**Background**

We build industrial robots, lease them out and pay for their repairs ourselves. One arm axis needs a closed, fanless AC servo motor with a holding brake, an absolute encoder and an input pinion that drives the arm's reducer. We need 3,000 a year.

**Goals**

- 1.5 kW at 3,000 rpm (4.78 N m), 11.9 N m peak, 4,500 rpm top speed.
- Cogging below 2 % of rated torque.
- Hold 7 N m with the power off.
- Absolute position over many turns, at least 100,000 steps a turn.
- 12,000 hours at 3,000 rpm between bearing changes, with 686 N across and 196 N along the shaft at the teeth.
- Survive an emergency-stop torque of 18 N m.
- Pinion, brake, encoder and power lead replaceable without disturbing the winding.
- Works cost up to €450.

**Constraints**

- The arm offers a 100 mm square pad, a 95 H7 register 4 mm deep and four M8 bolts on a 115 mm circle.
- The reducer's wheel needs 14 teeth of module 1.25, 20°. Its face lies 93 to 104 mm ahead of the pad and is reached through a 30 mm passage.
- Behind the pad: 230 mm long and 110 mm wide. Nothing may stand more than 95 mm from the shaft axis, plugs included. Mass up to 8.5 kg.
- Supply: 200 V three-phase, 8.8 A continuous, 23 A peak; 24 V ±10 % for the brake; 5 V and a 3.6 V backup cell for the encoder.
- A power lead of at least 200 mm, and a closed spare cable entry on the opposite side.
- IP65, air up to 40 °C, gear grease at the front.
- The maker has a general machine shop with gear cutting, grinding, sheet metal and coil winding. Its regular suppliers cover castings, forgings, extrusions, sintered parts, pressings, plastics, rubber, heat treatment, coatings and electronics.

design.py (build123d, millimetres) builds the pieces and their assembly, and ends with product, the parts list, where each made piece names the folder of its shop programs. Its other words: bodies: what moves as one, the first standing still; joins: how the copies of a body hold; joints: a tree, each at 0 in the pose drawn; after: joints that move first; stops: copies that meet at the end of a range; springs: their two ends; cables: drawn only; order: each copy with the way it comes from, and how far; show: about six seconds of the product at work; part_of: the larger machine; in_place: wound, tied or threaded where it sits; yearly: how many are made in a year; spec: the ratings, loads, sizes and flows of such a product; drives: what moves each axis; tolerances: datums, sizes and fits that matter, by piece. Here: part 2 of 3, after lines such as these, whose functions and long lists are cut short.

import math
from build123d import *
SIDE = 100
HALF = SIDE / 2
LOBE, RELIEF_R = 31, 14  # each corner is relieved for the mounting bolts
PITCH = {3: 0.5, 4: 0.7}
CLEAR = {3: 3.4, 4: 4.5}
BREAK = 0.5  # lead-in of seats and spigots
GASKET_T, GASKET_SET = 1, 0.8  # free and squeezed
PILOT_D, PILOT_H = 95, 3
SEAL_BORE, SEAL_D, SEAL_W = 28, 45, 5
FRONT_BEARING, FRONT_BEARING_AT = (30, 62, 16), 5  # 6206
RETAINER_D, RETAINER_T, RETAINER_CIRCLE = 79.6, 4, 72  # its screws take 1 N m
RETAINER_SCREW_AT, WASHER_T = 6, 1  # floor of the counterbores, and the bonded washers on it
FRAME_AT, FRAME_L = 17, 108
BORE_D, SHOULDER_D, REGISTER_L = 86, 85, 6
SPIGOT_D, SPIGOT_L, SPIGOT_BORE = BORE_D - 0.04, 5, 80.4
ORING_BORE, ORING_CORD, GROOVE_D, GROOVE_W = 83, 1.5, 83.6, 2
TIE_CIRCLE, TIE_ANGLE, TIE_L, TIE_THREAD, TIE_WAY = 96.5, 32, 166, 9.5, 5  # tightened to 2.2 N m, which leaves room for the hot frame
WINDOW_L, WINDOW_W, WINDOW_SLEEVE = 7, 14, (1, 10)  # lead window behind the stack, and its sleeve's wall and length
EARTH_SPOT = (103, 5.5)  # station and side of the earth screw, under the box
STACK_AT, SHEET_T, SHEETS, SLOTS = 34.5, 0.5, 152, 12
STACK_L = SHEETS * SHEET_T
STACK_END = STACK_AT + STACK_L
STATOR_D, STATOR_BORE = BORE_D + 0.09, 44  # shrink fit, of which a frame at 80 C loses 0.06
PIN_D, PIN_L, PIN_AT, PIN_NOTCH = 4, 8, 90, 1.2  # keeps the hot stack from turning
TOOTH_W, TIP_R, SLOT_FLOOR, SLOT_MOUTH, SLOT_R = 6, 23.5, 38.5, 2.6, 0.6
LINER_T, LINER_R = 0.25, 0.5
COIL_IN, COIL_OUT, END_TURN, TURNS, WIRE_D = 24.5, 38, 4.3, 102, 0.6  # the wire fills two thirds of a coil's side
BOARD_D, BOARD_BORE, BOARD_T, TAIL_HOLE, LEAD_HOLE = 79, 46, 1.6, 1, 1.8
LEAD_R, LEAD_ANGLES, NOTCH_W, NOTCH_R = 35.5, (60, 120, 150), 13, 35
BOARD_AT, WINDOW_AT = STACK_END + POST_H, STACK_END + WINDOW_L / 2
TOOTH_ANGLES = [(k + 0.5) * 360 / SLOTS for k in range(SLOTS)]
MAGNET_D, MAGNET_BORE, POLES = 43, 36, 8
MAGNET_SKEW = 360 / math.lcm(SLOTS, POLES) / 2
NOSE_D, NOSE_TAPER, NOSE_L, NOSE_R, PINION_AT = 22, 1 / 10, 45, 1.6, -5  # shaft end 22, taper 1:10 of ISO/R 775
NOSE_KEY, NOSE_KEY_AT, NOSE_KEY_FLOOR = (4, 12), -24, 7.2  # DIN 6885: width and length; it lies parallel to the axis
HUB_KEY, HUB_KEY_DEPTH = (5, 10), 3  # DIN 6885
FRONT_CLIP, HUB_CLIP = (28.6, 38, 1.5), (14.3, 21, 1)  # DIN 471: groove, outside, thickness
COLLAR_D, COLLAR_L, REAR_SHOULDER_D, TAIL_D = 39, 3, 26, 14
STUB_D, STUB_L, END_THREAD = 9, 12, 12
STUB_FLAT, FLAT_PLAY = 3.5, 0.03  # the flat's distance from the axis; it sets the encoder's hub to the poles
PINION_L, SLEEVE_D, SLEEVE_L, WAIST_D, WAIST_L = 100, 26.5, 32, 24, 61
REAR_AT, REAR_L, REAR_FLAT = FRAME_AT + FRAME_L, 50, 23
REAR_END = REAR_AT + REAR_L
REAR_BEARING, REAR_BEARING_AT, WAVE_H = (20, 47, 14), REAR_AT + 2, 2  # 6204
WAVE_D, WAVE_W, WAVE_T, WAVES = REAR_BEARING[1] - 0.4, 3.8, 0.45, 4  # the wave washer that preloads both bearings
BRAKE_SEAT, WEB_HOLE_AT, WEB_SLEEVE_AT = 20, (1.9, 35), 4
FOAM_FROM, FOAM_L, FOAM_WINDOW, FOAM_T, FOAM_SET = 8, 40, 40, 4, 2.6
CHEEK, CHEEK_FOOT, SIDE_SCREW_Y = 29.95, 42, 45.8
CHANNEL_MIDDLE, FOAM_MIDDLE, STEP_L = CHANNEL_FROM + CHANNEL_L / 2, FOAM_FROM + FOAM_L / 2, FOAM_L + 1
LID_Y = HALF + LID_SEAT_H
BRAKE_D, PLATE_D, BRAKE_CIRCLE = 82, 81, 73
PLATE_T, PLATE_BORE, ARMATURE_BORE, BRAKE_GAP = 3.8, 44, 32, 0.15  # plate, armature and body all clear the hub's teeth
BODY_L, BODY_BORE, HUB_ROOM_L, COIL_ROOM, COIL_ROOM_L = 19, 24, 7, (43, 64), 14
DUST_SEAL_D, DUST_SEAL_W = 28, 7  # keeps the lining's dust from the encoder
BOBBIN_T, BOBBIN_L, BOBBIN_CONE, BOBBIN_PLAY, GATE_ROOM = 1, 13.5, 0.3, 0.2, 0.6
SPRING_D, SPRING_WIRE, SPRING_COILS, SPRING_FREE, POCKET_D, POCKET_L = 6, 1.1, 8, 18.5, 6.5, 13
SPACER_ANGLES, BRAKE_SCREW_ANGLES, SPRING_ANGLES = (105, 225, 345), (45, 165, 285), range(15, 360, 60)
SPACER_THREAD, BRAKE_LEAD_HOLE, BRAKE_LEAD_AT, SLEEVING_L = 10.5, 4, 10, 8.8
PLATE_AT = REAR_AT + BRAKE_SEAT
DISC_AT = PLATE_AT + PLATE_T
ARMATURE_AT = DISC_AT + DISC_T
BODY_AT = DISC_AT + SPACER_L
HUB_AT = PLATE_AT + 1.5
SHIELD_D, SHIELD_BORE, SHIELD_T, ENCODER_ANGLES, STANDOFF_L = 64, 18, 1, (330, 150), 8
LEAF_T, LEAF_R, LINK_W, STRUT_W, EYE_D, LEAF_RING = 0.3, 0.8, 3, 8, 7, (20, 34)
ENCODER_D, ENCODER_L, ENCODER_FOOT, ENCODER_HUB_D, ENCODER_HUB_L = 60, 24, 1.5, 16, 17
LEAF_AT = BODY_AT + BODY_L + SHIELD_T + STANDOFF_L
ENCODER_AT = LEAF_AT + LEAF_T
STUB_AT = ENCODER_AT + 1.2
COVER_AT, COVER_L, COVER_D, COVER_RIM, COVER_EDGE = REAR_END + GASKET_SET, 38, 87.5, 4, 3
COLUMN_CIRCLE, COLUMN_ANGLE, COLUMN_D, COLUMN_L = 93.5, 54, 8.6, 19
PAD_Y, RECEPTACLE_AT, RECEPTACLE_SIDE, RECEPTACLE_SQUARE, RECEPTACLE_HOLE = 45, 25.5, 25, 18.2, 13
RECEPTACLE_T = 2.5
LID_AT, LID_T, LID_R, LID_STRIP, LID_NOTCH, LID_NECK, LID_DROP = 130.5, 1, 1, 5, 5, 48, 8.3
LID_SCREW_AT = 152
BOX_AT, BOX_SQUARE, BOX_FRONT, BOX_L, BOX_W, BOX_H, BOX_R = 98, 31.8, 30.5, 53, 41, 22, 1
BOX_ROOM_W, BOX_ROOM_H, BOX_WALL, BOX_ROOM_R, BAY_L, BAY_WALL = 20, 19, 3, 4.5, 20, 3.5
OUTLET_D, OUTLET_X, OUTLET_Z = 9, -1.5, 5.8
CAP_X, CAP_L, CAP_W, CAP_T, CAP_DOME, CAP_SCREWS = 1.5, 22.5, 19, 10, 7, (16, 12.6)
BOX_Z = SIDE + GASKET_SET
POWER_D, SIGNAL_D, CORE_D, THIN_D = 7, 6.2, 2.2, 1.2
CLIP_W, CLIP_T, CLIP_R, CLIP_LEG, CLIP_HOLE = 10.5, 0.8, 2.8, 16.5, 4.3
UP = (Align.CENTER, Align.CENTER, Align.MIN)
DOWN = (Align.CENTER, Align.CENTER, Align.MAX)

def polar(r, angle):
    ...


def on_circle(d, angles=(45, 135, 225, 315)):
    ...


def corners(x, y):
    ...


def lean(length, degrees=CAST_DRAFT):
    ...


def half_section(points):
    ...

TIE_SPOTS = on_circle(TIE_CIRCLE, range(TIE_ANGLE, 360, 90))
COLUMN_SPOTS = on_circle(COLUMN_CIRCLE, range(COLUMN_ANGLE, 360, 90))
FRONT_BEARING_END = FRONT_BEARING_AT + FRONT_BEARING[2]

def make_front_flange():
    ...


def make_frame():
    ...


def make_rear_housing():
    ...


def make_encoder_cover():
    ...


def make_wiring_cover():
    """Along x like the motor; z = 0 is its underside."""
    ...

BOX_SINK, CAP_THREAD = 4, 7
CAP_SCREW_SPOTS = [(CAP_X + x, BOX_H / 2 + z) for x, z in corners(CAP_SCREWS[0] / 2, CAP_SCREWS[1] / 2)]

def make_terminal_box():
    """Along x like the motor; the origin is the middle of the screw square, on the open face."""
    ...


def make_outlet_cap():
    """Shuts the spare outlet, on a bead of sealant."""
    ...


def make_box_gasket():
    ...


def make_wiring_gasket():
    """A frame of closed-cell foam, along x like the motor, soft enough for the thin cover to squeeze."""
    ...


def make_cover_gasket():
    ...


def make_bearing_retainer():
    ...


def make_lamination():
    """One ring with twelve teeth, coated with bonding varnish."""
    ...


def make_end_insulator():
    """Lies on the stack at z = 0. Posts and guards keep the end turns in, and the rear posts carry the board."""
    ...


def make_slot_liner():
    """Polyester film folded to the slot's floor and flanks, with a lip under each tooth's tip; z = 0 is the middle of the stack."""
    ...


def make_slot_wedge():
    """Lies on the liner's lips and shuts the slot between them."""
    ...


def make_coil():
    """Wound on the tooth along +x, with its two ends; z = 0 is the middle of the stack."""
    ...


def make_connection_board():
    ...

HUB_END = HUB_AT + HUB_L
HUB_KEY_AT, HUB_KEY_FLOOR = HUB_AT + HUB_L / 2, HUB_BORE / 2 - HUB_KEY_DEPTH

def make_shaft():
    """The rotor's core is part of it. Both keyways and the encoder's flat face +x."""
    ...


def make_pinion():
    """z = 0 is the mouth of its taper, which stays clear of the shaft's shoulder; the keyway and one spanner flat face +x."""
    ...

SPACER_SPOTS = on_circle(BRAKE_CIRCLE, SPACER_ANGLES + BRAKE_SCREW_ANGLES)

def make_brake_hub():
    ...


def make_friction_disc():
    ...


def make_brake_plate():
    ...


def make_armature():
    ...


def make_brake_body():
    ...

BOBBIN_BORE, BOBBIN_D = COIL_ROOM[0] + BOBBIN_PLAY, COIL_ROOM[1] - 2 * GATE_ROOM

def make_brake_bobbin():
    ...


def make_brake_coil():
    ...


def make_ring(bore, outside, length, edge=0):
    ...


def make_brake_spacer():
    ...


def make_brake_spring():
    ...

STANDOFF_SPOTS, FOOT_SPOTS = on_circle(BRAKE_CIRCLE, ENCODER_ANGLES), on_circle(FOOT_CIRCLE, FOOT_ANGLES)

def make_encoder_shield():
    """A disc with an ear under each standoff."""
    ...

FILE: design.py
def make_encoder_spring():
    """Two links run along y to the standoffs and two along x to the encoder, from the ends of a strut.
    They are stiff in turning, and give 1 along the shaft and 0.1 across it."""
    corner = Vector(STANDOFF_SPOTS[0][0], FOOT_SPOTS[0][1])
    with BuildPart() as leaf:
        with BuildSketch():
            SlotCenterPoint((0, 0), corner, STRUT_W)
            RectangleRounded(2 * corner.X + LINK_W, 2 * corner.Y + LINK_W, LINK_W / 2, mode=Mode.INTERSECT)
            Circle(LEAF_RING[1] / 2)
            for way, eyes in zip((1, -1), zip(STANDOFF_SPOTS, FOOT_SPOTS)):
                for eye in eyes:
                    SlotCenterPoint((corner * way + eye) / 2, eye, LINK_W)
            with Locations(STANDOFF_SPOTS + FOOT_SPOTS):
                Circle(EYE_D / 2)
            offset(amount=LEAF_R)  # rounds the inside corners
            offset(amount=-LEAF_R)
            Circle(LEAF_RING[0] / 2, mode=Mode.SUBTRACT)
            with Locations(STANDOFF_SPOTS + FOOT_SPOTS):
                Circle(CLEAR[3] / 2, mode=Mode.SUBTRACT)
        extrude(amount=LEAF_T)
    return leaf.part


CLIP_KNEE_R, CLIP_OPEN, CLIP_END_R = 1, 0.1, 12
CLIP_KNEE = math.degrees(math.acos((CLIP_R - CLIP_T - CLIP_OPEN - CLIP_KNEE_R) / (CLIP_R + CLIP_T + CLIP_KNEE_R)))
CLIP_KNEE_AT = polar(CLIP_R + CLIP_T + CLIP_KNEE_R, 90 - CLIP_KNEE)


def make_shield_clip():
    """A soft band folded round the braid along y, with both legs toward +x; the robot's screw draws them shut."""
    with BuildPart() as clip:
        with BuildSketch(Plane.XZ):
            with BuildLine():
                for side in (0, CLIP_T):
                    loop = CenterArc((0, 0), CLIP_R + side, 90, 360 - CLIP_KNEE)
                    knee = CenterArc(CLIP_KNEE_AT, CLIP_KNEE_R + CLIP_T - side, 90, 180 - CLIP_KNEE)
                    for end in (loop @ 0, knee @ 0):
                        Line(end, (CLIP_LEG, end.Y))
                for under in (CLIP_R, CLIP_R - CLIP_T - CLIP_OPEN):
                    Line((CLIP_LEG, under), (CLIP_LEG, under + CLIP_T))
            make_face()
        extrude(amount=CLIP_W / 2, both=True)
        with Locations((CLIP_LEG - CLIP_END_R, 0)):
            Cylinder(CLIP_END_R, 20, mode=Mode.INTERSECT)
        with Locations((CLIP_LEG - CLIP_W / 2, 0)):
            Hole(CLIP_HOLE / 2)
    return clip.part


# ---------------------------------------------------------------- bought parts

def make_cap_screw(d, length):
    head, key = {3: (5.5, 2.5), 4: (7, 3)}[d]
    with BuildPart() as screw:
        revolve(half_section([(0, -length), (d, -length, 0.12 * d), (d, 0), (head, 0), (head, d, 0.1 * d), (0, d)]), Axis.Z)
        with BuildSketch(Plane.XY.offset(d)):
            RegularPolygon(key / 2, 6, major_radius=False)
        extrude(amount=-0.55 * d, mode=Mode.SUBTRACT)
    return screw.part


def make_pan_screw(d, length):
    head, high = {3: (5.6, 2.4), 4: (8, 3.1)}[d]
    with BuildPart() as screw:
        revolve(half_section([(0, -length), (d, -length, 0.12 * d), (d, 0), (head, 0), (head, high), (0, high)]), Axis.Z)
        fillet(screw.edges().sort_by(Axis.Z)[-1], high / 2)
        with BuildSketch(Plane.XY.offset(high)):
            Rectangle(0.85 * d, 0.2 * d)
            Rectangle(0.2 * d, 0.85 * d)
        extrude(amount=-0.55 * high, mode=Mode.SUBTRACT)
    return screw.part


STANDOFF_STUD, STANDOFF_THREAD, FOOT_THREAD = 6, 6.5, 7


def make_standoff():
    with BuildPart() as standoff:
        with BuildSketch():
            RegularPolygon(5.5 / 2, 6, major_radius=False)
        extrude(amount=STANDOFF_L)
        Cylinder(3 / 2, STANDOFF_STUD, align=DOWN)
        with Locations((0, 0, STANDOFF_L)):
            Hole(3 / 2, STANDOFF_THREAD)
    return standoff.part


def make_bearing_rings(bore, outside, wide):
    """The inner ring, and the outer ring with its seals."""
    pitch, ball, race = (bore + outside) / 2, 0.3 * (outside - bore), bore + 0.32 * (outside - bore)
    track = 2 * pitch - race
    with BuildPart() as inner:
        revolve(half_section([(bore, 0, BREAK), (race, 0), (race, wide), (bore, wide, BREAK)]), Axis.Z)
        with Locations((0, 0, wide / 2)), PolarLocations(pitch / 2, 8, 20):
            Sphere(ball / 2)
    with BuildPart() as outer:
        revolve(half_section([(race + 0.6, 0.3), (track, 0.3), (track, 0), (outside, 0, BREAK), (outside, wide, BREAK), (track, wide), (track, wide - 0.3), (race + 0.6, wide - 0.3),
                              (race + 0.6, wide - 1.3), (track, wide - 1.3), (track, 1.3), (race + 0.6, 1.3)]), Axis.Z)
        with Locations((0, 0, wide / 2)):
            Torus(pitch / 2, ball / 2 + 0.02, mode=Mode.SUBTRACT)
    return inner.part, outer.part


def make_lip_seal(bore, d, wide):
    """Its open side is at z = 0."""
    with BuildPart() as seal:
        revolve(half_section([(d, 0), (d, wide, BREAK), (bore + 4, wide), (bore + 3, 3), (bore, 1.8), (bore, 1.2), (bore + 2, 0.4),
                              (bore + 6, 0.4), (bore + 7, wide - 1.5), (d - 4, wide - 1.5), (d - 3.5, 0)]), Axis.Z)
    return seal.part


def make_window_sleeve():
    """A length of round sleeving, as it lies in the frame's window."""
    wall, length = WINDOW_SLEEVE
    with BuildPart() as sleeve:
        with BuildSketch():
            SlotOverall(WINDOW_W, WINDOW_L, rotation=90)
            SlotOverall(WINDOW_W - 2 * wall, WINDOW_L - 2 * wall, rotation=90, mode=Mode.SUBTRACT)
        extrude(amount=length)
    return sleeve.part


def make_o_ring():
    with BuildPart() as ring:
        Torus((ORING_BORE + ORING_CORD) / 2, ORING_CORD / 2)
    return ring.part


def make_wave_washer():
    middle, rise = (WAVE_D - WAVE_W) / 2, WAVE_H / 2
    with BuildPart() as washer:
        for angle in range(5, 360, 10):
            with BuildSketch(Plane((*polar(middle, angle), rise * (1 + math.sin(math.radians(WAVES * angle)))), x_dir=polar(1, angle), z_dir=polar(1, angle + 90))):
                Rectangle(WAVE_W, WAVE_T)
        loft()
    return washer.part


def make_circlip(groove, outside, thick):
    with BuildPart() as clip:
        with BuildSketch():
            with Locations((0, -(outside - groove) / 10)):
                Circle(outside / 2 - (outside - groove) / 10)
            Circle(groove / 2, mode=Mode.SUBTRACT)
            Rectangle(2, outside, align=(Align.CENTER, Align.MIN), mode=Mode.SUBTRACT)
        extrude(amount=thick)
    return clip.part


def make_key(wide, length):
    with BuildPart() as key:
        with BuildSketch(Plane.YZ):
            SlotOverall(length, wide, rotation=90)
        extrude(amount=wide)
    return key.part


SOCKET_Y, SOCKET_AT, SOCKET_W = 22, 8, 14


def make_encoder_case():
    with BuildPart() as case:
        revolve(half_section([(ENCODER_HUB_D + 0.6, ENCODER_FOOT), (ENCODER_D, ENCODER_FOOT), (ENCODER_D, ENCODER_L, 1), (ENCODER_HUB_D + 0.6, ENCODER_L)]), Axis.Z)
        with Locations(FOOT_SPOTS):
            Cylinder(EYE_D / 2, ENCODER_FOOT, align=UP)
            Hole(3 / 2, FOOT_THREAD)
        with Locations((0, SOCKET_Y, SOCKET_AT)):  # keyed socket, open toward the receptacle
            Box(SOCKET_W, 20, 4.5, align=(Align.CENTER, Align.MIN, Align.MIN), mode=Mode.SUBTRACT)
    return case.part


def make_encoder_hub():
    with BuildPart() as hub:
        revolve(half_section([(STUB_D, 0, BREAK), (ENCODER_HUB_D, 0), (ENCODER_HUB_D, ENCODER_HUB_L), (CLEAR[4], ENCODER_HUB_L), (CLEAR[4], STUB_L + 0.5), (STUB_D, STUB_L + 0.5)]), Axis.Z)
        with BuildSketch(Plane.XY.offset(1)):  # the flat in its bore faces +x
            Circle(STUB_D / 2 + 0.5)
            with Locations((STUB_FLAT, 0)):
                Rectangle(STUB_D, STUB_D + 2, align=(Align.MIN, Align.CENTER), mode=Mode.INTERSECT)
        extrude(amount=STUB_L)
    return hub.part


def make_receptacle_gasket():
    with BuildPart() as gasket:
        with BuildSketch():
            RectangleRounded(RECEPTACLE_SIDE, RECEPTACLE_SIDE, 3)
            Circle(RECEPTACLE_HOLE / 2, mode=Mode.SUBTRACT)
            with GridLocations(RECEPTACLE_SQUARE, RECEPTACLE_SQUARE, 2, 2):
                Circle(CLEAR[3] / 2, mode=Mode.SUBTRACT)
        extrude(amount=GASKET_T)
    return gasket.part


def make_receptacle():
    with BuildPart() as receptacle:
        with BuildSketch():
            RectangleRounded(RECEPTACLE_SIDE, RECEPTACLE_SIDE, 3)
            with GridLocations(RECEPTACLE_SQUARE, RECEPTACLE_SQUARE, 2, 2):
                Circle(CLEAR[3] / 2, mode=Mode.SUBTRACT)
        extrude(amount=RECEPTACLE_T)
        revolve(half_section([(0, -5), (12.6, -5), (12.6, 0), (15, 0), (15, 5), (13, 5), (13, 8), (13.8, 8), (13.8, 9.5), (13, 9.5), (13, 12, 0.4), (10.6, 12), (10.6, 4), (0, 4)]), Axis.Z)
        with Locations((0, 0, 4)):
            with Locations((5.2, 0)):  # key
                Box(1, 1.4, 7, align=UP)
            with Locations(*on_circle(7, range(22, 360, 45)), (1.2, 0), (-1.2, 0)):
                Cylinder(0.4, 6, align=UP)
    return receptacle.part


BOOT_L, SHELL_D = 19, 15


def make_plug_boot():
    """Along z, from the cable to the plug's elbow; it is stretched over the back shell."""
    with BuildPart() as boot:
        revolve(half_section([(SIGNAL_D, 0), (12, 0, 1), (13, 3), (19, 3, 1.5), (19, 7), (21.5, 7, 1), (21.5, BOOT_L, 1), (0.94 * SHELL_D, BOOT_L), (0.94 * SHELL_D, 8), (SIGNAL_D, 8)]), Axis.Z)
    return boot.part


def make_encoder_plug():
    """An angle plug: the back shell lies along z in the boot, and the coupling points along +x."""
    elbow = BOOT_L + SHELL_D / 2
    with BuildPart() as plug:
        revolve(half_section([(0, 8), (SHELL_D, 8), (SHELL_D, elbow + SHELL_D / 2, 2), (0, elbow + SHELL_D / 2)]), Axis.Z)
        with BuildSketch(Plane.XZ), Locations((0, elbow)):
            Polygon((0, 0), (23, 0), (23, 5.2), (18, 5.2), (18, 6.9), (24, 6.9), (24, 7.8), (19, 7.8), (18, 9.4), (15, 9.4), (15, 8.9), (14, 8.9), (14, 9.4), (11, 9.4), (10.5, 7.2), (0, 7.2), align=None)
        revolve(axis=Axis((0, 0, elbow), (1, 0, 0)))
    return plug.part


def make_plug(wide, high, length, hood, poles):
    """A crimp housing along z with its latch on +y: wires enter at z = 0, and the hood is open at the far end."""
    with BuildPart() as plug:
        with BuildSketch():
            RectangleRounded(wide, high, 0.6)
        extrude(amount=length - hood)
        with BuildSketch(Plane.XY.offset(length - hood)):
            RectangleRounded(wide * 1.25, high * 1.25, 0.8)
        extrude(amount=hood)
        with BuildSketch(Plane.XY.offset(length)), GridLocations(wide / poles[0], high / poles[1], *poles):
            Rectangle(0.7 * wide / poles[0], 0.7 * high / poles[1])
        extrude(amount=-0.7 * hood, mode=Mode.SUBTRACT)
        with Locations((0, high * 0.625, length - hood / 2)):
            Box(wide / 3, 2.4, hood * 0.7)
    return plug.part


def make_lead_plug():
    with BuildPart() as plug:
        Box(SOCKET_W + 0.04, 9, 4.5, align=(Align.CENTER, Align.MIN, Align.MIN))
    return plug.part


def make_grommet():
    with BuildPart() as grommet:
        revolve(half_section([(POWER_D - 0.2, -BAY_WALL - 1.5), (OUTLET_D + 2, -BAY_WALL - 1.5, 0.8), (OUTLET_D + 2, -BAY_WALL), (OUTLET_D + 0.2, -BAY_WALL), (OUTLET_D + 0.2, 0),
                              (OUTLET_D + 2, 0), (OUTLET_D + 2, 1.5, 0.8), (POWER_D - 0.2, 1.5)]), Axis.Z)
    return grommet.part


def make_splice():
    """The crimped copper barrel, and its nylon cap."""
    with BuildPart() as barrel, Locations((0, 0, 0.8)):
        Cylinder(1.7, 8.2, align=UP)
    with BuildPart() as cap:
        revolve(half_section([(0, 0), (4.5, 0, 0.6), (4.5, 7), (6, 8.5), (6, 14), (5, 14), (5, 9), (0, 9)]), Axis.Z)
        add(barrel.part, mode=Mode.SUBTRACT)
    return barrel.part, cap.part


LUG_T, LOCK_T = 0.8, 0.5


def make_earth_lug():
    with BuildPart() as lug:
        with BuildSketch():
            Circle(3.3)
            Rectangle(10, 3, align=(Align.MIN, Align.CENTER))
            Circle(2.15, mode=Mode.SUBTRACT)
        extrude(amount=LUG_T)
        with Locations((7.5, 0)):
            Box(5, 3, 3, align=UP)
    return lug.part


def make_cable_tie(wide, high):
    """Drawn up round a bundle that runs along z, with its head on +x."""
    with BuildPart() as tie:
        with BuildSketch():
            RectangleRounded(wide + 2, high + 2, high / 2 + 0.9)
            RectangleRounded(wide, high, high / 2 - 0.1, mode=Mode.SUBTRACT)
        extrude(amount=1.3, both=True)
        with Locations((wide / 2 + 2.3, 0)):
            Box(4, 4.6, 4.6)
    return tie.part


# ---------------------------------------------------------------- places

MOTOR = Location(Plane((0, 0, HALF), x_dir=(0, 1, 0), z_dir=(1, 0, 0)))
STACK_MIDDLE = STACK_AT + STACK_L / 2
KEY_UP = 90
PINION_TIP = PINION_AT - PINION_L


def at(station, turn=0, spot=(0, 0), forward=False):
    """A place on the motor, with z to the rear, or to the front."""
    return MOTOR * Pos(*spot, station) * Rot(0, 0, turn) * Rot(0, 180 * forward, 0)


def point(station, spot=(0, 0)):
    return [station, spot[0], HALF + spot[1]]


def facing(origin, way, side):
    way = Vector(way).normalized()
    return Location(Plane(origin, x_dir=Vector(side) - way * way.dot(Vector(side)), z_dir=way))


RECEPTACLE = Pos(COVER_AT + RECEPTACLE_AT, 0, HALF + PAD_Y + GASKET_SET)
OUTLET = (BOX_AT + OUTLET_X, -BOX_W / 2, BOX_Z + OUTLET_Z)
SHEATH_END = (OUTLET[0], OUTLET[1] + BAY_WALL + 5, OUTLET[2])  # a ring crimped behind the grommet takes the pull
SPLICES = [(101, y, z) for y, z in ((-6.6, 116.4), (0, 116.4), (6.6, 116.4), (-3.4, 110.6), (3.4, 110.6))]
EARTH_LUG = Pos(*EARTH_SPOT, SIDE) * Rot(0, 0, 180)
BRAKE_PLUG_L, BRAKE_PLUG_Y = 15, 45.5
BRAKE_PLUG = at(REAR_AT + CHANNEL_MIDDLE - BRAKE_PLUG_L / 2, 0, (0, BRAKE_PLUG_Y))
SQUEEZE = (GASKET_T - GASKET_SET) / 2

POWER_WAY = [SHEATH_END, (OUTLET[0], OUTLET[1] - 2, OUTLET[2]), (102, -31, 106.5), (111, -37, 106), (118, -46, 104.5), (117, -55, 102), (111, -64, 99), (101, -73, 94), (86, -78, 90),
             (52, -80, 87), (20, -84, 82), (-2, -88, 75), (-22, -96, 65), (-36, -104, 56), (-45, -114, 49), (-53, -123, 44)]
SIGNAL_WAY = [(184, -55, 82), (174, -46, 87), (165, -40, 92), (153, -37, 96), (138, -38, 98), (126, -44, 97), (115, -52, 95), (103, -64, 96), (84, -73, 96), (50, -77, 94), (18, -82, 89),
              (-4, -87, 83), (-24, -96, 73), (-31, -103, 67)]
BRAID_WAY = [SIGNAL_WAY[-1], (-39, -114, 59), (-48, -127, 49)]
SLEEVE_WAY = [BRAID_WAY[-1], (-56, -138, 41), (-67, -148, 32)]
EARTH_LOOP = [(-54, -141, 32), (-57, -152, 24), (-63, -160, 18), (-60, -173, 10), (-49, -181, 5), (-35, -181, 7), (-28, -171, 14), (-35, -155, 22), (-50, -150, 22), (-62, -160, 20),
              (-60, -171, 12), (-49, -178, 8), (-38, -177, 10), (-32, -168, 16), (-37, -157, 23), (-49, -153, 22), (-61, -160, 17), (-60, -169, 9), (-53, -175, 6), (-44, -177, 6),
              (-34, -171, 8), (-33, -162, 12), (-41, -155, 17), (-53, -154, 19), (-63, -160, 17), (-67, -165, 11)]
EARTH_RING = facing((-78, -174, 2), (-0.3, -0.2, 1), (9, 6, 4))  # under the signal plug
ANGLE_PLUG = facing((179, -51, 84), (21, -19, -11), (-16, -6, -18))
POWER_PLUG = facing((-73, -144, 28), (-22, -17, -17), (0, 0, 1))
SIGNAL_PLUG = facing((-78, -168, 16), (-5, -15, -6), (1, 0, 0))
BATTERY_PLUG = facing((83, -68, 76), (-13, 6, -2), (0, -1, 0))
RELEASE_PLUG = facing((96, -68, 72), (5, -8, -4), (1, 0, 0))

if __name__ == "__main__":
    lamination, insulator, liner, coil = make_lamination(), make_end_insulator(), make_slot_liner(), make_coil()
    magnet = make_ring(MAGNET_BORE, MAGNET_D, STACK_L / 2, BREAK)
    front_inner, front_outer = make_bearing_rings(*FRONT_BEARING)
    rear_inner, rear_outer = make_bearing_rings(*REAR_BEARING)
    barrel, splice_cap = make_splice()
    washer, sleeve, wedge = make_ring(4.1, 7.2, WASHER_T), make_ring(BRAKE_LEAD_HOLE - 1, BRAKE_LEAD_HOLE, SLEEVING_L), make_slot_wedge()
    o_ring, spacer, spring, tie = make_o_ring(), make_brake_spacer(), make_brake_spring(), make_cable_tie(POWER_D + SIGNAL_D + 0.4, POWER_D + 0.4)
    m4 = {length: make_cap_screw(4, length) for length in (16, 20, 25, 70, TIE_L)}
    m3 = {length: make_pan_screw(3, length) for length in (6, 8, 25)}
    cap_screw, plate_screw, brake_screw = (make_cap_screw(3, length) for length in (16, 20, 35))
    standoff, lug = make_standoff(), make_earth_lug()
    assembly = Compound(children=[
        at(FRAME_AT) * make_frame(),  # Frame-1
        at(0) * make_front_flange(),  # Front flange-1
        at(REAR_AT) * make_rear_housing(),  # Rear housing-1
        *[at(station) * o_ring for station in (FRAME_AT + SPIGOT_L / 2, REAR_AT - SPIGOT_L / 2)],  # O-ring
        *[at(REAR_END, 0, spot) * m4[TIE_L] for spot in TIE_SPOTS],  # Tie bolt
        *[at(STACK_AT + k * SHEET_T) * lamination for k in range(SHEETS)],  # Stator lamination
        *[at(STACK_MIDDLE, k * 360 / SLOTS) * liner for k in range(SLOTS)],  # Slot liner
        *[at(STACK_MIDDLE, k * 360 / SLOTS) * Pos(TIP_R + LINER_T, 0, 0) * Rot(0, 90, 0) * wedge for k in range(SLOTS)],  # Slot wedge
        Pos(PIN_AT, 0, HALF + STATOR_D / 2 - PIN_NOTCH + 0.1) * make_ring(PIN_D - 1.6, PIN_D, PIN_L, 0.3),  # Stator pin-1
        at(STACK_AT, forward=True) * insulator,  # End insulator-1
        at(STACK_END) * insulator,  # End insulator-2
        *[at(STACK_MIDDLE, angle) * coil for angle in TOOTH_ANGLES],  # Stator coil
        at(BOARD_AT) * make_connection_board(),  # Connection board-1
        Pos(WINDOW_AT, 0, HALF + BORE_D / 2 - 1) * make_window_sleeve(),  # Window sleeve-1
        at(0, KEY_UP) * make_shaft(),  # Rotor shaft-1
        *[at(STACK_AT + k * STACK_L / 2, k * MAGNET_SKEW) * magnet for k in range(2)],  # Rotor magnet ring
        at(FRONT_BEARING_AT) * front_inner,  # Front bearing inner ring-1
        at(FRONT_BEARING_AT) * front_outer,  # Front bearing outer ring-1
        at(FRONT_BEARING_AT - FRONT_CLIP[2]) * make_circlip(*FRONT_CLIP),  # Bearing circlip-1
        at(FRONT_BEARING_END) * make_bearing_retainer(),  # Bearing retainer-1
        *[at(RETAINER_SCREW_AT, 0, spot, True) * washer for spot in on_circle(RETAINER_CIRCLE)],  # Retainer sealing washer
        *[at(RETAINER_SCREW_AT - WASHER_T, 0, spot, True) * m4[20] for spot in on_circle(RETAINER_CIRCLE)],  # Retainer screw, thread lock
        at(-PILOT_H) * make_lip_seal(SEAL_BORE, SEAL_D, SEAL_W),  # Oil seal-1
        at(REAR_BEARING_AT) * rear_inner,  # Rear bearing inner ring-1
        at(REAR_BEARING_AT) * rear_outer,  # Rear bearing outer ring-1
        at(REAR_BEARING_AT + REAR_BEARING[2]) * make_wave_washer(),  # Wave washer-1
        at(NOSE_KEY_AT, KEY_UP, (0, NOSE_KEY_FLOOR)) * make_key(*NOSE_KEY),  # Pinion key-1
        at(PINION_AT, KEY_UP) * make_pinion(),  # Pinion-1
        at(PINION_TIP - WASHER_T) * washer,  # Sealing washer-1
        at(PINION_TIP - WASHER_T, forward=True) * m4[70],  # Pinion screw, thread lock-1
        at(HUB_KEY_AT, KEY_UP, (0, HUB_KEY_FLOOR)) * make_key(*HUB_KEY),  # Hub key-1
        at(HUB_AT, KEY_UP) * make_brake_hub(),  # Brake hub-1
        at(HUB_END) * make_circlip(*HUB_CLIP),  # Hub circlip-1
        at(PLATE_AT) * make_brake_plate(),  # Brake plate-1
        at(DISC_AT, KEY_UP) * make_friction_disc(),  # Friction disc-1
        at(ARMATURE_AT) * make_armature(),  # Brake armature-1
        at(BODY_AT) * make_brake_body(),  # Brake body-1
        at(BODY_AT + COIL_ROOM_L - BOBBIN_L) * make_brake_bobbin(),  # Brake bobbin-1
        at(BODY_AT + COIL_ROOM_L - BOBBIN_L) * make_brake_coil(),  # Brake coil-1
        facing(point(BODY_AT + BRAKE_LEAD_AT, (0, COIL_ROOM[1] / 2)), (0, 0, 1), (1, 0, 0)) * sleeve,  # Lead sleeve-1
        at(REAR_AT + WEB_SLEEVE_AT, 0, WEB_HOLE_AT) * sleeve,  # Lead sleeve-2
        BRAKE_PLUG * make_plug(6, 4, BRAKE_PLUG_L, 9, (2, 1)),  # Brake lead plug-1
        *[at(BODY_AT - BRAKE_GAP, 0, spot) * spring for spot in on_circle(BRAKE_CIRCLE, SPRING_ANGLES)],  # Brake spring
        *[at(DISC_AT, 0, spot) * spacer for spot in SPACER_SPOTS],  # Brake spacer
        *[at(PLATE_AT, 0, spot, True) * plate_screw for spot in on_circle(BRAKE_CIRCLE, SPACER_ANGLES)],  # Spacer screw, thread lock
        *[at(BODY_AT + BODY_L, 0, spot) * brake_screw for spot in on_circle(BRAKE_CIRCLE, BRAKE_SCREW_ANGLES)],  # Brake screw, thread lock
        at(BODY_AT + BODY_L - DUST_SEAL_W) * make_lip_seal(TAIL_D, DUST_SEAL_D, DUST_SEAL_W),  # Dust seal-1
        at(BODY_AT + BODY_L) * make_encoder_shield(),  # Encoder shield-1
        *[at(LEAF_AT - STANDOFF_L, 0, spot) * standoff for spot in STANDOFF_SPOTS],  # Encoder standoff, thread lock
        at(LEAF_AT) * make_encoder_spring(),  # Encoder spring-1
        at(ENCODER_AT) * make_encoder_case(),  # Encoder case-1
        at(STUB_AT, KEY_UP) * make_encoder_hub(),  # Encoder hub-1
        at(STUB_AT + ENCODER_HUB_L) * m4[16],  # Encoder hub screw, thread lock-1
        *[at(LEAF_AT, 0, spot, True) * m3[6] for spot in FOOT_SPOTS],  # Encoder screw, thread lock
        *[at(ENCODER_AT, 0, spot) * m3[6] for spot in STANDOFF_SPOTS],  # Standoff screw, thread lock
        at(ENCODER_AT + SOCKET_AT, 0, (0, SOCKET_Y)) * make_lead_plug(),  # Encoder lead plug-1
        at(REAR_END - SQUEEZE) * make_cover_gasket(),  # Cover gasket-1
        at(COVER_AT) * make_encoder_cover(),  # Encoder cover-1
        *[at(COVER_AT + COLUMN_L, 0, spot) * m3[25] for spot in COLUMN_SPOTS],  # Cover screw, thread lock
        RECEPTACLE * Pos(0, 0, -GASKET_SET - SQUEEZE) * make_receptacle_gasket(),  # Receptacle gasket-1
        RECEPTACLE * make_receptacle(),  # Encoder receptacle-1
        *[RECEPTACLE * Pos(x, y, RECEPTACLE_T) * m3[8] for x, y in corners(RECEPTACLE_SQUARE / 2, RECEPTACLE_SQUARE / 2)],  # Receptacle screw, thread lock
        Pos(REAR_AT + FOAM_MIDDLE, 0, HALF + LID_Y - (FOAM_SET + FOAM_T) / 2) * make_wiring_gasket(),  # Wiring gasket-1
        Pos(LID_AT, 0, HALF + LID_Y) * make_wiring_cover(),  # Wiring cover-1
        *[facing((LID_SCREW_AT, way * LOBE, HALF + SIDE_SCREW_Y), (0, way, 0), (1, 0, 0)) * m3[6] for way in (1, -1)],  # Wiring cover screw, thread lock
        EARTH_LUG * lug,  # Earth lug-1
        EARTH_RING * lug,  # Earth lug-2
        EARTH_LUG * Pos(0, 0, LUG_T) * make_ring(4.3, 8, LOCK_T),  # Earth lock washer-1
        EARTH_LUG * Pos(0, 0, LUG_T + LOCK_T) * make_pan_screw(4, 8),  # Earth screw-1
        Pos(BOX_AT, 0, SIDE - SQUEEZE) * make_box_gasket(),  # Box gasket-1
        Pos(BOX_AT, 0, BOX_Z) * make_terminal_box(),  # Terminal box-1
        *[Pos(BOX_AT + x, y, BOX_Z + BOX_H - BOX_SINK) * m4[25] for x, y in corners(BOX_SQUARE / 2, BOX_SQUARE / 2)],  # Box screw
        facing((BOX_AT + CAP_X, BOX_W / 2, BOX_Z + BOX_H / 2), (0, 1, 0), (1, 0, 0)) * make_outlet_cap(),  # Outlet cap-1
        *[facing((BOX_AT + x, BOX_W / 2 + CAP_T, BOX_Z + z), (0, 1, 0), (1, 0, 0)) * cap_screw for x, z in CAP_SCREW_SPOTS],  # Cap screw
        facing(OUTLET, (0, -1, 0), (1, 0, 0)) * make_grommet(),  # Grommet-1
        facing(SHEATH_END, (0, -1, 0), (1, 0, 0)) * Pos(0, 0, 0.5) * make_ring(POWER_D - 0.4, 10, 3),  # Cable stop-1
        *[facing(spot, (-1, 0, 0), (0, 1, 0)) * barrel for spot in SPLICES],  # Splice terminal
        *[facing(spot, (-1, 0, 0), (0, 1, 0)) * splice_cap for spot in SPLICES],  # Splice cap
        ANGLE_PLUG * make_plug_boot(),  # Plug boot-1
        ANGLE_PLUG * make_encoder_plug(),  # Encoder plug-1
        POWER_PLUG * make_plug(15, 11, 31, 11, (3, 2)),  # Power plug-1
        SIGNAL_PLUG * make_plug(13, 9, 17, 12, (4, 2)),  # Signal plug-1
        BATTERY_PLUG * make_plug(6, 4, 15, 9, (2, 1)),  # Battery plug-1
        RELEASE_PLUG * make_plug(8, 5, 13, 8, (2, 1)),  # Brake release plug-1
        facing((116, -54, 98.5), (-7, -9, -1), (2, -3, 7)) * tie,  # Cable tie-1
        facing((19, -83, 85.5), (-27, -4, -6), (-2, 2, 7)) * tie,  # Cable tie-2
        facing((-62, -160, 19), (-5, -11, -6), (0, 0, 1)) * make_cable_tie(5, 4),  # Earth wire tie-1
        facing(BRAID_WAY[1], (-1, -4, 7), (12, -8, 0)) * make_shield_clip(),  # Shield clip-1
    ])


def made(name, material, finish, **more):
    return {name: {"folder": name.lower().replace(" ", "_"), "material": material, "finish": finish, **more}}


def bought(name, what, finish, material=None, grams=None, **more):
    return {name: {"bought": what, "finish": finish, **({"material": material} if material else {}), **({"grams": grams} if grams else {}), **more}}


def copies(name, count):
    return [f"{name}-{k + 1}" for k in range(count)]


def cable(d, finish, points, start=None, end=None):
    ways = [Vector(points[min(k + 1, len(points) - 1)]) - Vector(points[max(k - 1, 0)]) for k in range(len(points))]
    ways[0], ways[-1] = Vector(start or ways[0]), Vector(end or ways[-1])
    return {"d": d, "finish": finish, "through": [["housing", list(Vector(p)), list(way.normalized())] for p, way in zip(points, ways)]}


def lead(d, finish, points):
    """A wire in straight runs, bent at each corner to a radius of three diameters."""
    points = [Vector(p) for p in points]
    runs = [(b - a).normalized() for a, b in zip(points, points[1:])]
    through = [(points[0], runs[0])]
    for corner, come, go in zip(points[1:], runs, runs[1:]):
        reach = lean(3 * d, come.get_angle(go) / 2)
        through += [(corner - come * reach, come), (corner + go * reach, go)]
    return {"d": d, "finish": finish, "through": [["housing", list(p), list(way)] for p, way in [*through, (points[-1], runs[-1])]]}


def on(place, *spot):
    return tuple((place * Pos(*spot)).position)


def fit(d, z, size):
    return {"at": [-d / 2, 0, z], "size": size}


def face(x, z, within, y=0):
    return {"at": [x, y, z], "place": within}


def tapped_hole(spot, mouth, floor):
    return {"male": False, "d": 3, "pitch": PITCH[3], "from": [*spot, mouth], "to": [*spot, floor]}


def put(names, way, travel):
    return {"put": [names] if isinstance(names, str) else names, "from": way, "travel": travel}


REAR, FRONT, ABOVE, FAR, NEAR = [1, 0, 0], [-1, 0, 0], [0, 0, 1], [0, 1, 0], [0, -1, 0]
LAMINATIONS, LINERS, COILS, SPRINGS = copies("Stator lamination", SHEETS), copies("Slot liner", SLOTS), copies("Stator coil", SLOTS), copies("Brake spring", 6)
WEDGES = copies("Slot wedge", SLOTS)
ROTOR = ["Rotor shaft-1", *copies("Rotor magnet ring", 2), "Front bearing inner ring-1", "Rear bearing inner ring-1", "Bearing circlip-1", "Hub circlip-1", "Pinion key-1", "Hub key-1", "Pinion-1",
         "Sealing washer-1", "Pinion screw, thread lock-1", "Brake hub-1", "Friction disc-1", "Encoder hub-1", "Encoder hub screw, thread lock-1"]


# Leads and cores each lie in a loop at the front of the box, so that they are crimped in the open with the box laid aside.
LOOP_AT, RUN_Z = 74.5, 106.5


def splice_loop(k, side):
    x, y, z = SPLICES[k]
    return [(x - 8.5, y + side, z), (LOOP_AT, y + side, z), (LOOP_AT, y + side, SIDE)]


def from_splice(k, y):
    """A lead from its splice, down through the sleeved window and into the board's notch."""
    return [*splice_loop(k, 1.1), (92, y, RUN_Z), (WINDOW_AT - 0.6, y, RUN_Z), (WINDOW_AT - 0.6, y, 91.8)]


def from_sheath(across, up):
    start = Vector(SHEATH_END) + (across, 0, up)
    return [start, start + (0, 8.5, 0)]

def phase_lead(k, y, arch, angle):
    """It arches behind the board, and enters its hole from the rear."""
    over = [point(arch, polar(LEAD_R, 120))] if angle > 120 else []
    return [*from_splice(k, y), point(arch, (y, 34.5)), *over, point(arch, polar(LEAD_R, angle)), point(BOARD_AT + BOARD_T, polar(LEAD_R, angle))]


def channel_loop(way, off):
    """The slack beside the brake's plug, at its rear (way 1) or its front (way -1), by which the plug is lifted out to be mated."""
    turns = [(11.4, 9.8, -1.2), (-10.5, 9.8, -3.4), (-10.5, 9.8, 4.2), (12.2, 8.5, 4.2), (12.2, 0, 0), (BRAKE_PLUG_L / 2 - 1, 0, 0)]
    return [point(REAR_AT + CHANNEL_MIDDLE + way * x + off, (way * y + off, BRAKE_PLUG_Y + z + off)) for x, y, z in turns]


def brake_feed(k, off):
    """From its splice through the board's notch and the bearing wall, to the plug under the wiring cover."""
    y, z = WEB_HOLE_AT[0] + 1.5 * off, WEB_HOLE_AT[1]
    return [*from_splice(k, y), point(REAR_AT + 1.5, (y, z)), point(142.5 + off, (y, z)), point(142.5 + off, (y, 44.3 + off)), *channel_loop(-1, off)]


def brake_lead(off):
    lead_at = BODY_AT + BRAKE_LEAD_AT + off
    return [point(lead_at, (off, BOBBIN_D / 2 - 1)), point(lead_at, (off, 44.3 + off)), *channel_loop(1, off)]


# The encoder's lead goes once round it, so that the cover can be lifted off to reach the plug.
SOCKET_MIDDLE, PIN_MIDDLE = ENCODER_AT + SOCKET_AT + 2.3, COVER_AT + RECEPTACLE_AT
ENCODER_LEAD = [point(SOCKET_MIDDLE, (0, SOCKET_Y + 7)),
                *[point(SOCKET_MIDDLE + (PIN_MIDDLE - SOCKET_MIDDLE) * k / 12, polar(39 - k / 2, 90 + 30 * k)) for k in range(13)], on(RECEPTACLE, 0, 0, -4.5)]
EARTH_LEAD = [*from_sheath(1.2, -1.2), (LOOP_AT, -8.5, 101.3), (LOOP_AT, 7.5, 101.3), on(EARTH_LUG, 9, 0, 1.5)]

# Supplies, all from the robot's controller:
# - Three phases, 200 V, 8.8 A rated and 23 A peak, from the axis amplifier: power plug, power cable, splices, connection board, coils in star.
# - Brake, 24 V 0.8 A, from the brake output that the stop circuit opens, with its surge absorber: power plug, power cable, splices, brake coil. The release plug lies in parallel.
# - Encoder, 5 V 0.1 A and a serial pair: signal plug, shielded cable, angle plug, receptacle, lead plug. Its 3.6 V backup cell goes on the battery plug.
# - Earth: the green wire, unbroken from its ring terminal on the robot's earth stud to a screw of its own in the frame, under the box.
#   The bare braid is earthed by its clip, on the robot's casting.
# Fuses, the overload model of the winding and the stop button are the controller's; nothing here sees the mains directly.
PHASE_COLOURS = ("black plastic", "white plastic", "red plastic")
CABLES = [
    cable(POWER_D, "black rubber", POWER_WAY, NEAR),
    cable(SIGNAL_D, "black rubber", SIGNAL_WAY),
    cable(SIGNAL_D + 0.5, "#a01830 rubber", [(174, -46, 87), (167.5, -41.4, 90.6)]),
    cable(2 * CLIP_R, "copper", BRAID_WAY),
    cable(SIGNAL_D - 0.4, "black rubber", SLEEVE_WAY),
    *[cable(CORE_D, colour, [POWER_WAY[-1], (-62 + k * 0.9, -133 - k * 1.2, 36 + k), on(POWER_PLUG, 5 * k, 2.7, 1)]) for k, colour in ((-1, "red plastic"), (0, "white plastic"), (1, "black plastic"))],
    *[cable(THIN_D, "black plastic", [POWER_WAY[-1], (-63, -134, 33 + k), on(POWER_PLUG, 5 * k, -2.7, 1)]) for k in (-1, 0)],
    cable(CORE_D, "green plastic", [POWER_WAY[-1], *EARTH_LOOP, on(EARTH_RING, 9, 0, 1.5)]),
    cable(4.5, "#a01830 rubber", [(-72.8, -161.4, 24), (-74.3, -168.9, 19)]),
    *[cable(THIN_D, f"{colour} plastic", [SLEEVE_WAY[-1], (-73 + k * 0.6, -156 - k * 0.4, 25), on(SIGNAL_PLUG, 2.2 * k, 2, 1)]) for k, colour in zip(range(-2, 3), ("green", "blue", "white", "orange", "red"))],
    cable(CORE_D, "black plastic", [(115, -54, 94), (102, -64, 89), (91, -70, 80), on(BATTERY_PLUG, 0, 0, 1)]),
    cable(CORE_D, "red plastic", [(114, -58, 98), (105, -66, 92), (97, -66, 80), on(RELEASE_PLUG, 0, 0, 1)]),
    *[lead(CORE_D, colour, from_sheath(*spot) + splice_loop(k, -1.1)[::-1]) for k, (colour, spot) in enumerate(zip(PHASE_COLOURS, corners(1.2, 1.2)))],
    *[lead(THIN_D, "yellow plastic", from_sheath(across, 0) + splice_loop(k, -1.1)[::-1]) for k, across in ((3, -2.5), (4, 2.5))],
    *[lead(CORE_D, PHASE_COLOURS[k], phase_lead(k, y, REAR_AT + arch, LEAD_ANGLES[n])) for k, y, arch, n in ((0, -4.4, 2.2, 1), (1, -2, 4.6, 2), (2, 4.6, 2.2, 0))],
    *[lead(THIN_D, "yellow plastic", brake_feed(k, off)) for k, off in ((3, -0.45), (4, 0.45))],
    *[lead(THIN_D, "yellow plastic", brake_lead(off)) for off in (-0.45, 0.45)],
    lead(CORE_D, "green plastic", EARTH_LEAD),
    lead(2.4, "grey plastic", ENCODER_LEAD),
]
ENCODER = "absolute encoder, 18 bit multi-turn, 5 V 0.5 W, hollow shaft 9 with a flat, zero set to the flat and the feet, with its own bearings, rated to 105 C"
SPLICE = "closed-end crimp connector, 600 V 25 A"

product = {
    "name": "AC servo motor for a robot axis, 1.5 kW, with brake, encoder and pinion",
    "yearly": 3000,
    "part_of": "industrial robot",
    "pieces": {
        **made("Frame", "aluminium 6063-T6", "aluminium"),
        **made("Front flange", "aluminium A356", "aluminium"),
        **made("Rear housing", "aluminium A356", "aluminium"),
        **made("Encoder cover", "aluminium A380", "black paint"),
        **made("Wiring cover", "stainless steel 304", "stainless steel"),
        **made("Terminal box", "aluminium 6061-T6", "aluminium"),
        **made("Outlet cap", "PBT-GF30 V0", "black plastic"),
        **made("Box gasket", "rubber NBR", "black rubber"),
        **made("Wiring gasket", "foam", "black rubber"),  # closed-cell silicone sponge, which takes no set on the warm housing
        **made("Cover gasket", "rubber NBR", "black rubber"),
        **made("Bearing retainer", "mild steel S235", "zinc steel"),
        **made("Stator lamination", "electrical steel M400-50A", "steel"),
        **made("End insulator", "PBT-GF30 V0", "white plastic"),
        **made("Slot liner", "PET", "white plastic", flexible=True),
        **made("Slot wedge", "PET", "white plastic"),
        **made("Connection board", "FR4", "green plastic"),
        **made("Rotor shaft", "alloy steel 42CrMo4", "steel"),
        **made("Pinion", "case-hardening steel 16MnCr5", "steel"),
        **made("Brake hub", "steel C45", "blackened steel"),
        **made("Friction disc", "bakelite", "brown plastic"),  # a phenolic brake lining with a static friction of 0.4 or more on steel
        **made("Brake plate", "mild steel S235", "steel"),
        **made("Brake armature", "mild steel S235", "steel"),
        **made("Brake body", "mild steel S235", "zinc steel"),
        **made("Brake bobbin", "PBT-GF30 V0", "black plastic"),
        **made("Brake spring", "spring steel", "steel"),
        **made("Brake spacer", "free-cutting steel 11SMnPb30", "steel"),
        **made("Encoder shield", "galvanised steel DX51D", "zinc steel"),
        **made("Encoder spring", "stainless spring steel 301", "stainless steel", flexible=True),
        **made("Shield clip", "aluminium 5052-H32", "aluminium"),
        **bought("Stator coil", f"enamelled copper wire {WIRE_D}, class F, {TURNS} turns", "copper", "copper", 48),
        **bought("Brake coil", "enamelled copper wire 0.315, 750 turns: holding brake 7 N m, 24 V 19 W", "copper", "copper", 88),
        **bought("Rotor magnet ring", f"sintered NdFeB ring magnet N38SH {MAGNET_D} x {MAGNET_BORE} x {STACK_L / 2:g}, bore H8, {POLES} poles skewed {MAGNET_SKEW:g} degrees", "nickel", "neodymium", 124),
        **bought("Front bearing inner ring", "ball bearing 6206-2RZ C3, 30 x 62 x 16, non-contact seals, polyurea grease", "steel", "bearing steel 100Cr6", 100),
        **bought("Front bearing outer ring", "ball bearing 6206-2RZ C3, 30 x 62 x 16, non-contact seals, polyurea grease", "steel", "bearing steel 100Cr6", 100),
        **bought("Rear bearing inner ring", "ball bearing 6204-2RZ C3, 20 x 47 x 14, non-contact seals, polyurea grease", "steel", "bearing steel 100Cr6", 50),
        **bought("Rear bearing outer ring", "ball bearing 6204-2RZ C3, 20 x 47 x 14, non-contact seals, polyurea grease", "steel", "bearing steel 100Cr6", 56),
        **bought("Bearing circlip", "circlip DIN 471 30 x 1.5", "blackened steel", "spring steel", 3, flexible=True),
        **bought("Hub circlip", "circlip DIN 471 15 x 1", "blackened steel", "spring steel", 1, flexible=True),
        **bought("Wave washer", "wave spring washer for a 47 bearing, 3.8 high, 130 N at 2", "steel", "spring steel", 1.3, flexible=True),
        **bought("Oil seal", "radial shaft seal 28 x 45 x 5 FKM", "black rubber", "rubber FKM", 9),
        **bought("Dust seal", "radial shaft seal 14 x 28 x 7 FKM, greased", "black rubber", "rubber FKM", 6),
        **bought("O-ring", f"ORING {ORING_BORE}x{ORING_CORD}", "black rubber", "rubber NBR"),
        **bought("Stator pin", f"spring pin ISO 8752 {PIN_D} x {PIN_L}", "blackened steel", "spring steel", 0.5),
        **bought("Pinion key", "parallel key DIN 6885 A {0} x {0} x {1}".format(*NOSE_KEY), "steel", "steel C45", 1.4),
        **bought("Hub key", "parallel key DIN 6885 A {0} x {0} x {1}".format(*HUB_KEY), "steel", "steel C45", 2),
        **bought("Sealing washer", "bonded sealing washer M4", "blackened steel", "mild steel S235", 0.2),
        **bought("Retainer sealing washer", "bonded sealing washer M4", "blackened steel", "mild steel S235", 0.2),
        **bought("Encoder case", ENCODER, "black plastic", "aluminium 6061-T6", 150, threads=[tapped_hole(spot, 0, FOOT_THREAD) for spot in FOOT_SPOTS]),
        **bought("Encoder hub", ENCODER, "stainless steel", "stainless steel 303", 25),
        **bought("Encoder standoff, thread lock", f"hexagon standoff M3 x {STANDOFF_L}, male and female", "stainless steel", "stainless steel 303", 1.6,
                 threads=[{**tapped_hole((0, 0), 0, -STANDOFF_STUD), "male": True}, tapped_hole((0, 0), STANDOFF_L, STANDOFF_L - STANDOFF_THREAD)]),
        **bought("Encoder lead plug", "keyed wire-to-board plug, 8 poles", "white plastic", "PA6", 0.5),
        **bought("Encoder receptacle", "round flange receptacle, 10 pins, IP67", "nickel", "zinc", 18),
        **bought("Receptacle gasket", "flange gasket for the 10-pin receptacle", "black rubber", "rubber NBR", 0.6),
        **bought("Encoder plug", "round angle plug, 10 sockets, IP67", "nickel", "zinc", 45),
        **bought("Plug boot", "cable boot for the angle plug", "black rubber", "rubber CR", 4),
        **bought("Power plug", "latching crimp plug, 6 poles, 600 V 25 A", "black plastic", "PBT-GF30", 12),
        **bought("Signal plug", "latching crimp plug, 8 poles, 3 A", "black plastic", "PBT-GF30", 5),
        **bought("Battery plug", "latching crimp plug, 2 poles, 2 A", "#d8cfa8 plastic", "PA6", 0.7),
        **bought("Brake release plug", "latching crimp plug, 2 poles, 5 A", "black plastic", "PA6", 1),
        **bought("Brake lead plug", "latching crimp plug and socket, 2 poles, 3 A", "white plastic", "PA6", 1),
        **bought("Grommet", "cable grommet for a 9 hole in a 3.5 wall, 7 cable", "black rubber", "rubber CR", 0.5),
        **bought("Cable stop", "crimp ring for a 7 cable, 10 x 3", "brass", "brass C260", 1),
        **bought("Splice terminal", SPLICE, "tin", "copper", 0.5),
        **bought("Splice cap", SPLICE, "white plastic", "PA6", 0.2),
        **bought("Lead sleeve", "silicone sleeving 3 x 0.5", "white rubber", "silicone", 0.1),
        **bought("Window sleeve", "silicone-coated glass sleeving 9.5 x 1, class H", "white rubber", "silicone", 0.4),
        **bought("Earth lug", "ring terminal M4", "tin", "copper", 0.6),
        **bought("Earth lock washer", "serrated lock washer DIN 6798 A 4.3", "zinc steel", "spring steel", 0.15),
        **bought("Cable tie", "cable tie 2.5 x 100", "#d9d6c8 plastic", "PA6", 0.3),
        **bought("Earth wire tie", "cable tie 2.5 x 100", "#d9d6c8 plastic", "PA6", 0.2),
        **bought("Tie bolt", f"through bolt M4 x {TIE_L}, class 10.9, hexagon socket", "blackened steel", "bolt steel 23MnB4", 17.6,
                 threads=[{"male": True, "d": 4, "pitch": PITCH[4], "from": [0, 0, -TIE_L], "to": [0, 0, 20 - TIE_L]}]),
        **bought("Retainer screw, thread lock", "ISO4762 M4x20", "zinc steel"),
        **bought("Pinion screw, thread lock", "ISO4762 M4x70", "blackened steel"),
        **bought("Encoder hub screw, thread lock", "ISO4762 M4x16", "zinc steel"),
        **bought("Brake screw, thread lock", "ISO4762 M3x35", "zinc steel"),
        **bought("Box screw", "ISO4762 M4x25", "stainless steel"),
        **bought("Spacer screw, thread lock", "ISO4762 M3x20", "zinc steel"),
        **bought("Encoder screw, thread lock", "ISO7045 M3x6", "stainless steel"),
        **bought("Standoff screw, thread lock", "ISO7045 M3x6", "stainless steel"),
        **bought("Cover screw, thread lock", "ISO7045 M3x25", "stainless steel"),
        **bought("Receptacle screw, thread lock", "ISO7045 M3x8", "stainless steel"),  # the compound seals their through holes too
        **bought("Wiring cover screw, thread lock", "ISO7045 M3x6", "stainless steel"),
        **bought("Earth screw", "ISO7045 M4x8", "zinc steel"),
        **bought("Cap screw", "ISO4762 M3x16", "stainless steel"),
    },
    "bodies": {"housing": [], "rotor": ROTOR, "armature": ["Brake armature-1"]},
    "joins": [
        *[[a, b, "glue"] for a, b in zip(LAMINATIONS, LAMINATIONS[1:])],  # bonding varnish, baked under pressure
        *[[name, "Frame-1", "press"] for name in LAMINATIONS],  # dropped into the heated frame
        ["End insulator-1", LAMINATIONS[0], "glue"], ["End insulator-2", LAMINATIONS[-1], "glue"],  # by the winding's varnish
        *[[name, LAMINATIONS[SHEETS // 2], "glue"] for name in LINERS],  # varnished to the whole stack
        *[[*pair, "glue"] for pair in zip(WEDGES, COILS)],  # varnish
        ["Stator pin-1", "Frame-1", "press"],
        *[[name, f"End insulator-{k}", "tie"] for name in COILS for k in (1, 2)],
        *[[name, "Connection board-1", "solder"] for name in COILS],
        ["Connection board-1", "End insulator-2", "glue"],  # varnish
        # Heat-curing silicone adhesive, four beads 3 wide under each ring. It is cured at 130 C, hotter than the rotor runs, so that the core never stretches the rings.
        *[[name, "Rotor shaft-1", "glue"] for name in copies("Rotor magnet ring", 2)],
        *[[name, "Rotor shaft-1", "press"] for name in ("Front bearing inner ring-1", "Rear bearing inner ring-1", "Pinion key-1", "Hub key-1")],
        *[[name, "Rotor shaft-1", "snap"] for name in ("Bearing circlip-1", "Hub circlip-1")],
        ["Pinion-1", "Rotor shaft-1", "press"],  # shrunk on the taper
        ["Oil seal-1", "Front flange-1", "press"], ["Dust seal-1", "Brake body-1", "press"],
        ["Brake coil-1", "Brake bobbin-1", "tie"], ["Brake bobbin-1", "Brake body-1", "glue"], ["Lead sleeve-1", "Brake body-1", "glue"],  # potted
        ["Lead sleeve-2", "Rear housing-1", "glue"], ["Outlet cap-1", "Terminal box-1", "glue"],  # neutral-curing (alkoxy) silicone sealant
        ["Window sleeve-1", "Frame-1", "glue"],  # the same sealant fills the sleeve and holds the leads
        ["Encoder lead plug-1", "Encoder case-1", "press"],  # a friction latch
        ["Wiring gasket-1", "Rear housing-1", "glue"],  # self-adhesive; drawn at its free thickness, half its squeeze in each face
        ["Grommet-1", "Terminal box-1", "snap"],
        *[[cap, barrel, "crimp"] for cap, barrel in zip(copies("Splice cap", len(SPLICES)), copies("Splice terminal", len(SPLICES)))],
        ["Plug boot-1", "Encoder plug-1", "press"],
    ],
    "joints": [
        {"name": "shaft", "type": "hinge", "on": "housing", "moves": "rotor", "at": point(0), "axis": REAR, "after": {"brake": BRAKE_GAP}},
        {"name": "brake", "type": "slide", "on": "housing", "moves": "armature", "at": point(ARMATURE_AT), "axis": REAR, "range": [0, BRAKE_GAP]},
    ],
    "stops": [{"joint": "brake", "at": 0, "between": ["Brake armature-1", "Friction disc-1"]}, {"joint": "brake", "at": BRAKE_GAP, "between": ["Brake armature-1", "Brake body-1"]}],
    "springs": [{"copy": name, "from": ["armature", point(BODY_AT - BRAKE_GAP, spot)], "to": ["housing", point(BODY_AT + POCKET_L, spot)]}
                for name, spot in zip(SPRINGS, on_circle(BRAKE_CIRCLE, SPRING_ANGLES))],
    "drives": [{"joint": "shaft", "by": [LAMINATIONS[SHEETS // 2], "Rotor magnet ring-1"], "rated": 4.78, "peak": 11.9, "speed": 4500 * 6, "brake": True}],
    "cables": CABLES,
    "order": [
        {"group": "stator", "steps": [
            {"put": LAMINATIONS[:1]},
            *[put(name, REAR, 5) for name in LAMINATIONS[1:]],
            put(LINERS, REAR, 91), put("End insulator-1", FRONT, 10), put("End insulator-2", REAR, 10),
            {"put": COILS, "in_place": "wound"},
            put(WEDGES, REAR, 91), put("Connection board-1", REAR, 10)]},
        {"group": "rotor", "steps": [
            {"put": ["Rotor shaft-1"]},
            put("Rotor magnet ring-1", REAR, 166), put("Rotor magnet ring-2", REAR, 126),
            put("Bearing retainer-1", FRONT, 75), put(["Front bearing inner ring-1", "Front bearing outer ring-1"], FRONT, 70), put("Bearing circlip-1", FRONT, 55),
            put("Front flange-1", FRONT, 75), put(copies("Retainer sealing washer", 4), FRONT, 15), put(copies("Retainer screw, thread lock", 4), FRONT, 30),
            put("O-ring-1", REAR, 176)]},
        {"group": "rear end", "steps": [
            {"put": ["Rear housing-1"]},
            put("O-ring-2", FRONT, 10), put("Lead sleeve-2", FRONT, 20), put("Wave washer-1", FRONT, 30)]},
        {"group": "brake coil", "steps": [{"put": ["Brake bobbin-1"]}, {"put": ["Brake coil-1"], "in_place": "wound"}]},
        {"group": "brake", "steps": [
            {"put": ["Brake body-1"]},
            put("@brake coil", FRONT, 20), put("Lead sleeve-1", ABOVE, 12), put(SPRINGS, FRONT, 20), put(copies("Brake spacer", 6), FRONT, 15), put("Brake armature-1", FRONT, 15),
            put("Friction disc-1", FRONT, 10), put("Brake plate-1", FRONT, 10), put(copies("Spacer screw, thread lock", 3), FRONT, 25)]},
        {"group": "encoder", "steps": [
            {"put": ["Encoder case-1", "Encoder hub-1"]},
            put("Encoder spring-1", FRONT, 10), put(copies("Encoder screw, thread lock", 2), FRONT, 15)]},
        {"group": "cover", "steps": [
            {"put": ["Encoder cover-1"]},
            put("Receptacle gasket-1", ABOVE, 10), put("Encoder receptacle-1", ABOVE, 15), put(copies("Receptacle screw, thread lock", 4), ABOVE, 20)]},
        {"group": "box", "steps": [
            {"put": ["Terminal box-1"]},
            put("Grommet-1", NEAR, 10), {"put": ["Cable stop-1"], "path": [[0, 3, 0], [0, 0, -15]]}, put("Outlet cap-1", FAR, 10), put(copies("Cap screw", 4), FAR, 25)]},
        {"group": "angle plug", "steps": [{"put": ["Encoder plug-1"]}, put("Plug boot-1", list(Vector(on(ANGLE_PLUG, 0, 0, -1)) - ANGLE_PLUG.position), 15)]},
        # Leads are threaded as each housing goes on, and the power cable through grommet and stop before it is spliced
        {"put": ["Frame-1"]},
        put("@stator", REAR, 106), put("Stator pin-1", ABOVE, 12), put("Window sleeve-1", ABOVE, 15), put("@rotor", FRONT, 196),
        put(["Rear bearing inner ring-1", "Rear bearing outer ring-1"], REAR, 70),
        put("@rear end", REAR, 75), put(copies("Tie bolt", 4), REAR, 171),
        put("Hub key-1", ABOVE, 6), put("Brake hub-1", REAR, 50), put("Hub circlip-1", REAR, 35),
        # The brake's plug is led up through the channel first. The brake goes in lifted by 24 V on that plug, so that the free disc finds the hub's lead-in.
        put("@brake", REAR, 50), put(copies("Brake screw, thread lock", 3), REAR, 45),
        put("Dust seal-1", REAR, 35), put("Encoder shield-1", REAR, 30), put(copies("Encoder standoff, thread lock", 2), REAR, 20),
        put("@encoder", REAR, 20), put("Encoder hub screw, thread lock-1", REAR, 25), put(copies("Standoff screw, thread lock", 2), REAR, 35),
        put("Encoder lead plug-1", ABOVE, 15), put("Cover gasket-1", REAR, 30), put("@cover", REAR, 30), put(copies("Cover screw, thread lock", 4), REAR, 30),
        put("Brake lead plug-1", ABOVE, 12), put("Wiring gasket-1", ABOVE, 10), put("Wiring cover-1", ABOVE, 15), put("Wiring cover screw, thread lock-1", FAR, 10), put("Wiring cover screw, thread lock-2", NEAR, 10),
        put("Box gasket-1", ABOVE, 10), put("Earth lug-1", ABOVE, 10), put("Earth lock washer-1", ABOVE, 10), put("Earth screw-1", ABOVE, 15),
        *[put([f"Splice terminal-{k}", f"Splice cap-{k}"], ABOVE, 20) for k in range(len(SPLICES), 0, -1)], put("@box", ABOVE, 20), put(copies("Box screw", 4), ABOVE, 30),
        put("Oil seal-1", FRONT, 50), put("Pinion key-1", ABOVE, 10), put("Pinion-1", FRONT, 45), put("Sealing washer-1", FRONT, 10), put("Pinion screw, thread lock-1", FRONT, 75),
        put("@angle plug", NEAR, 30), put("Earth lug-2", NEAR, 30), put(["Power plug-1", "Signal plug-1", "Battery plug-1", "Brake release plug-1", "Shield clip-1"], NEAR, 30),
        {"put": [*copies("Cable tie", 2), "Earth wire tie-1"], "in_place": "tied"},
    ],
    "show": [{"move": {"brake": BRAKE_GAP}, "seconds": 0.4}, {"move": {"shaft": 360}, "seconds": 1.4}, {"move": {"shaft": 90}, "seconds": 1.1},
             {"move": {"shaft": 1440}, "seconds": 2.7}, {"move": {"brake": 0}, "seconds": 0.4}],
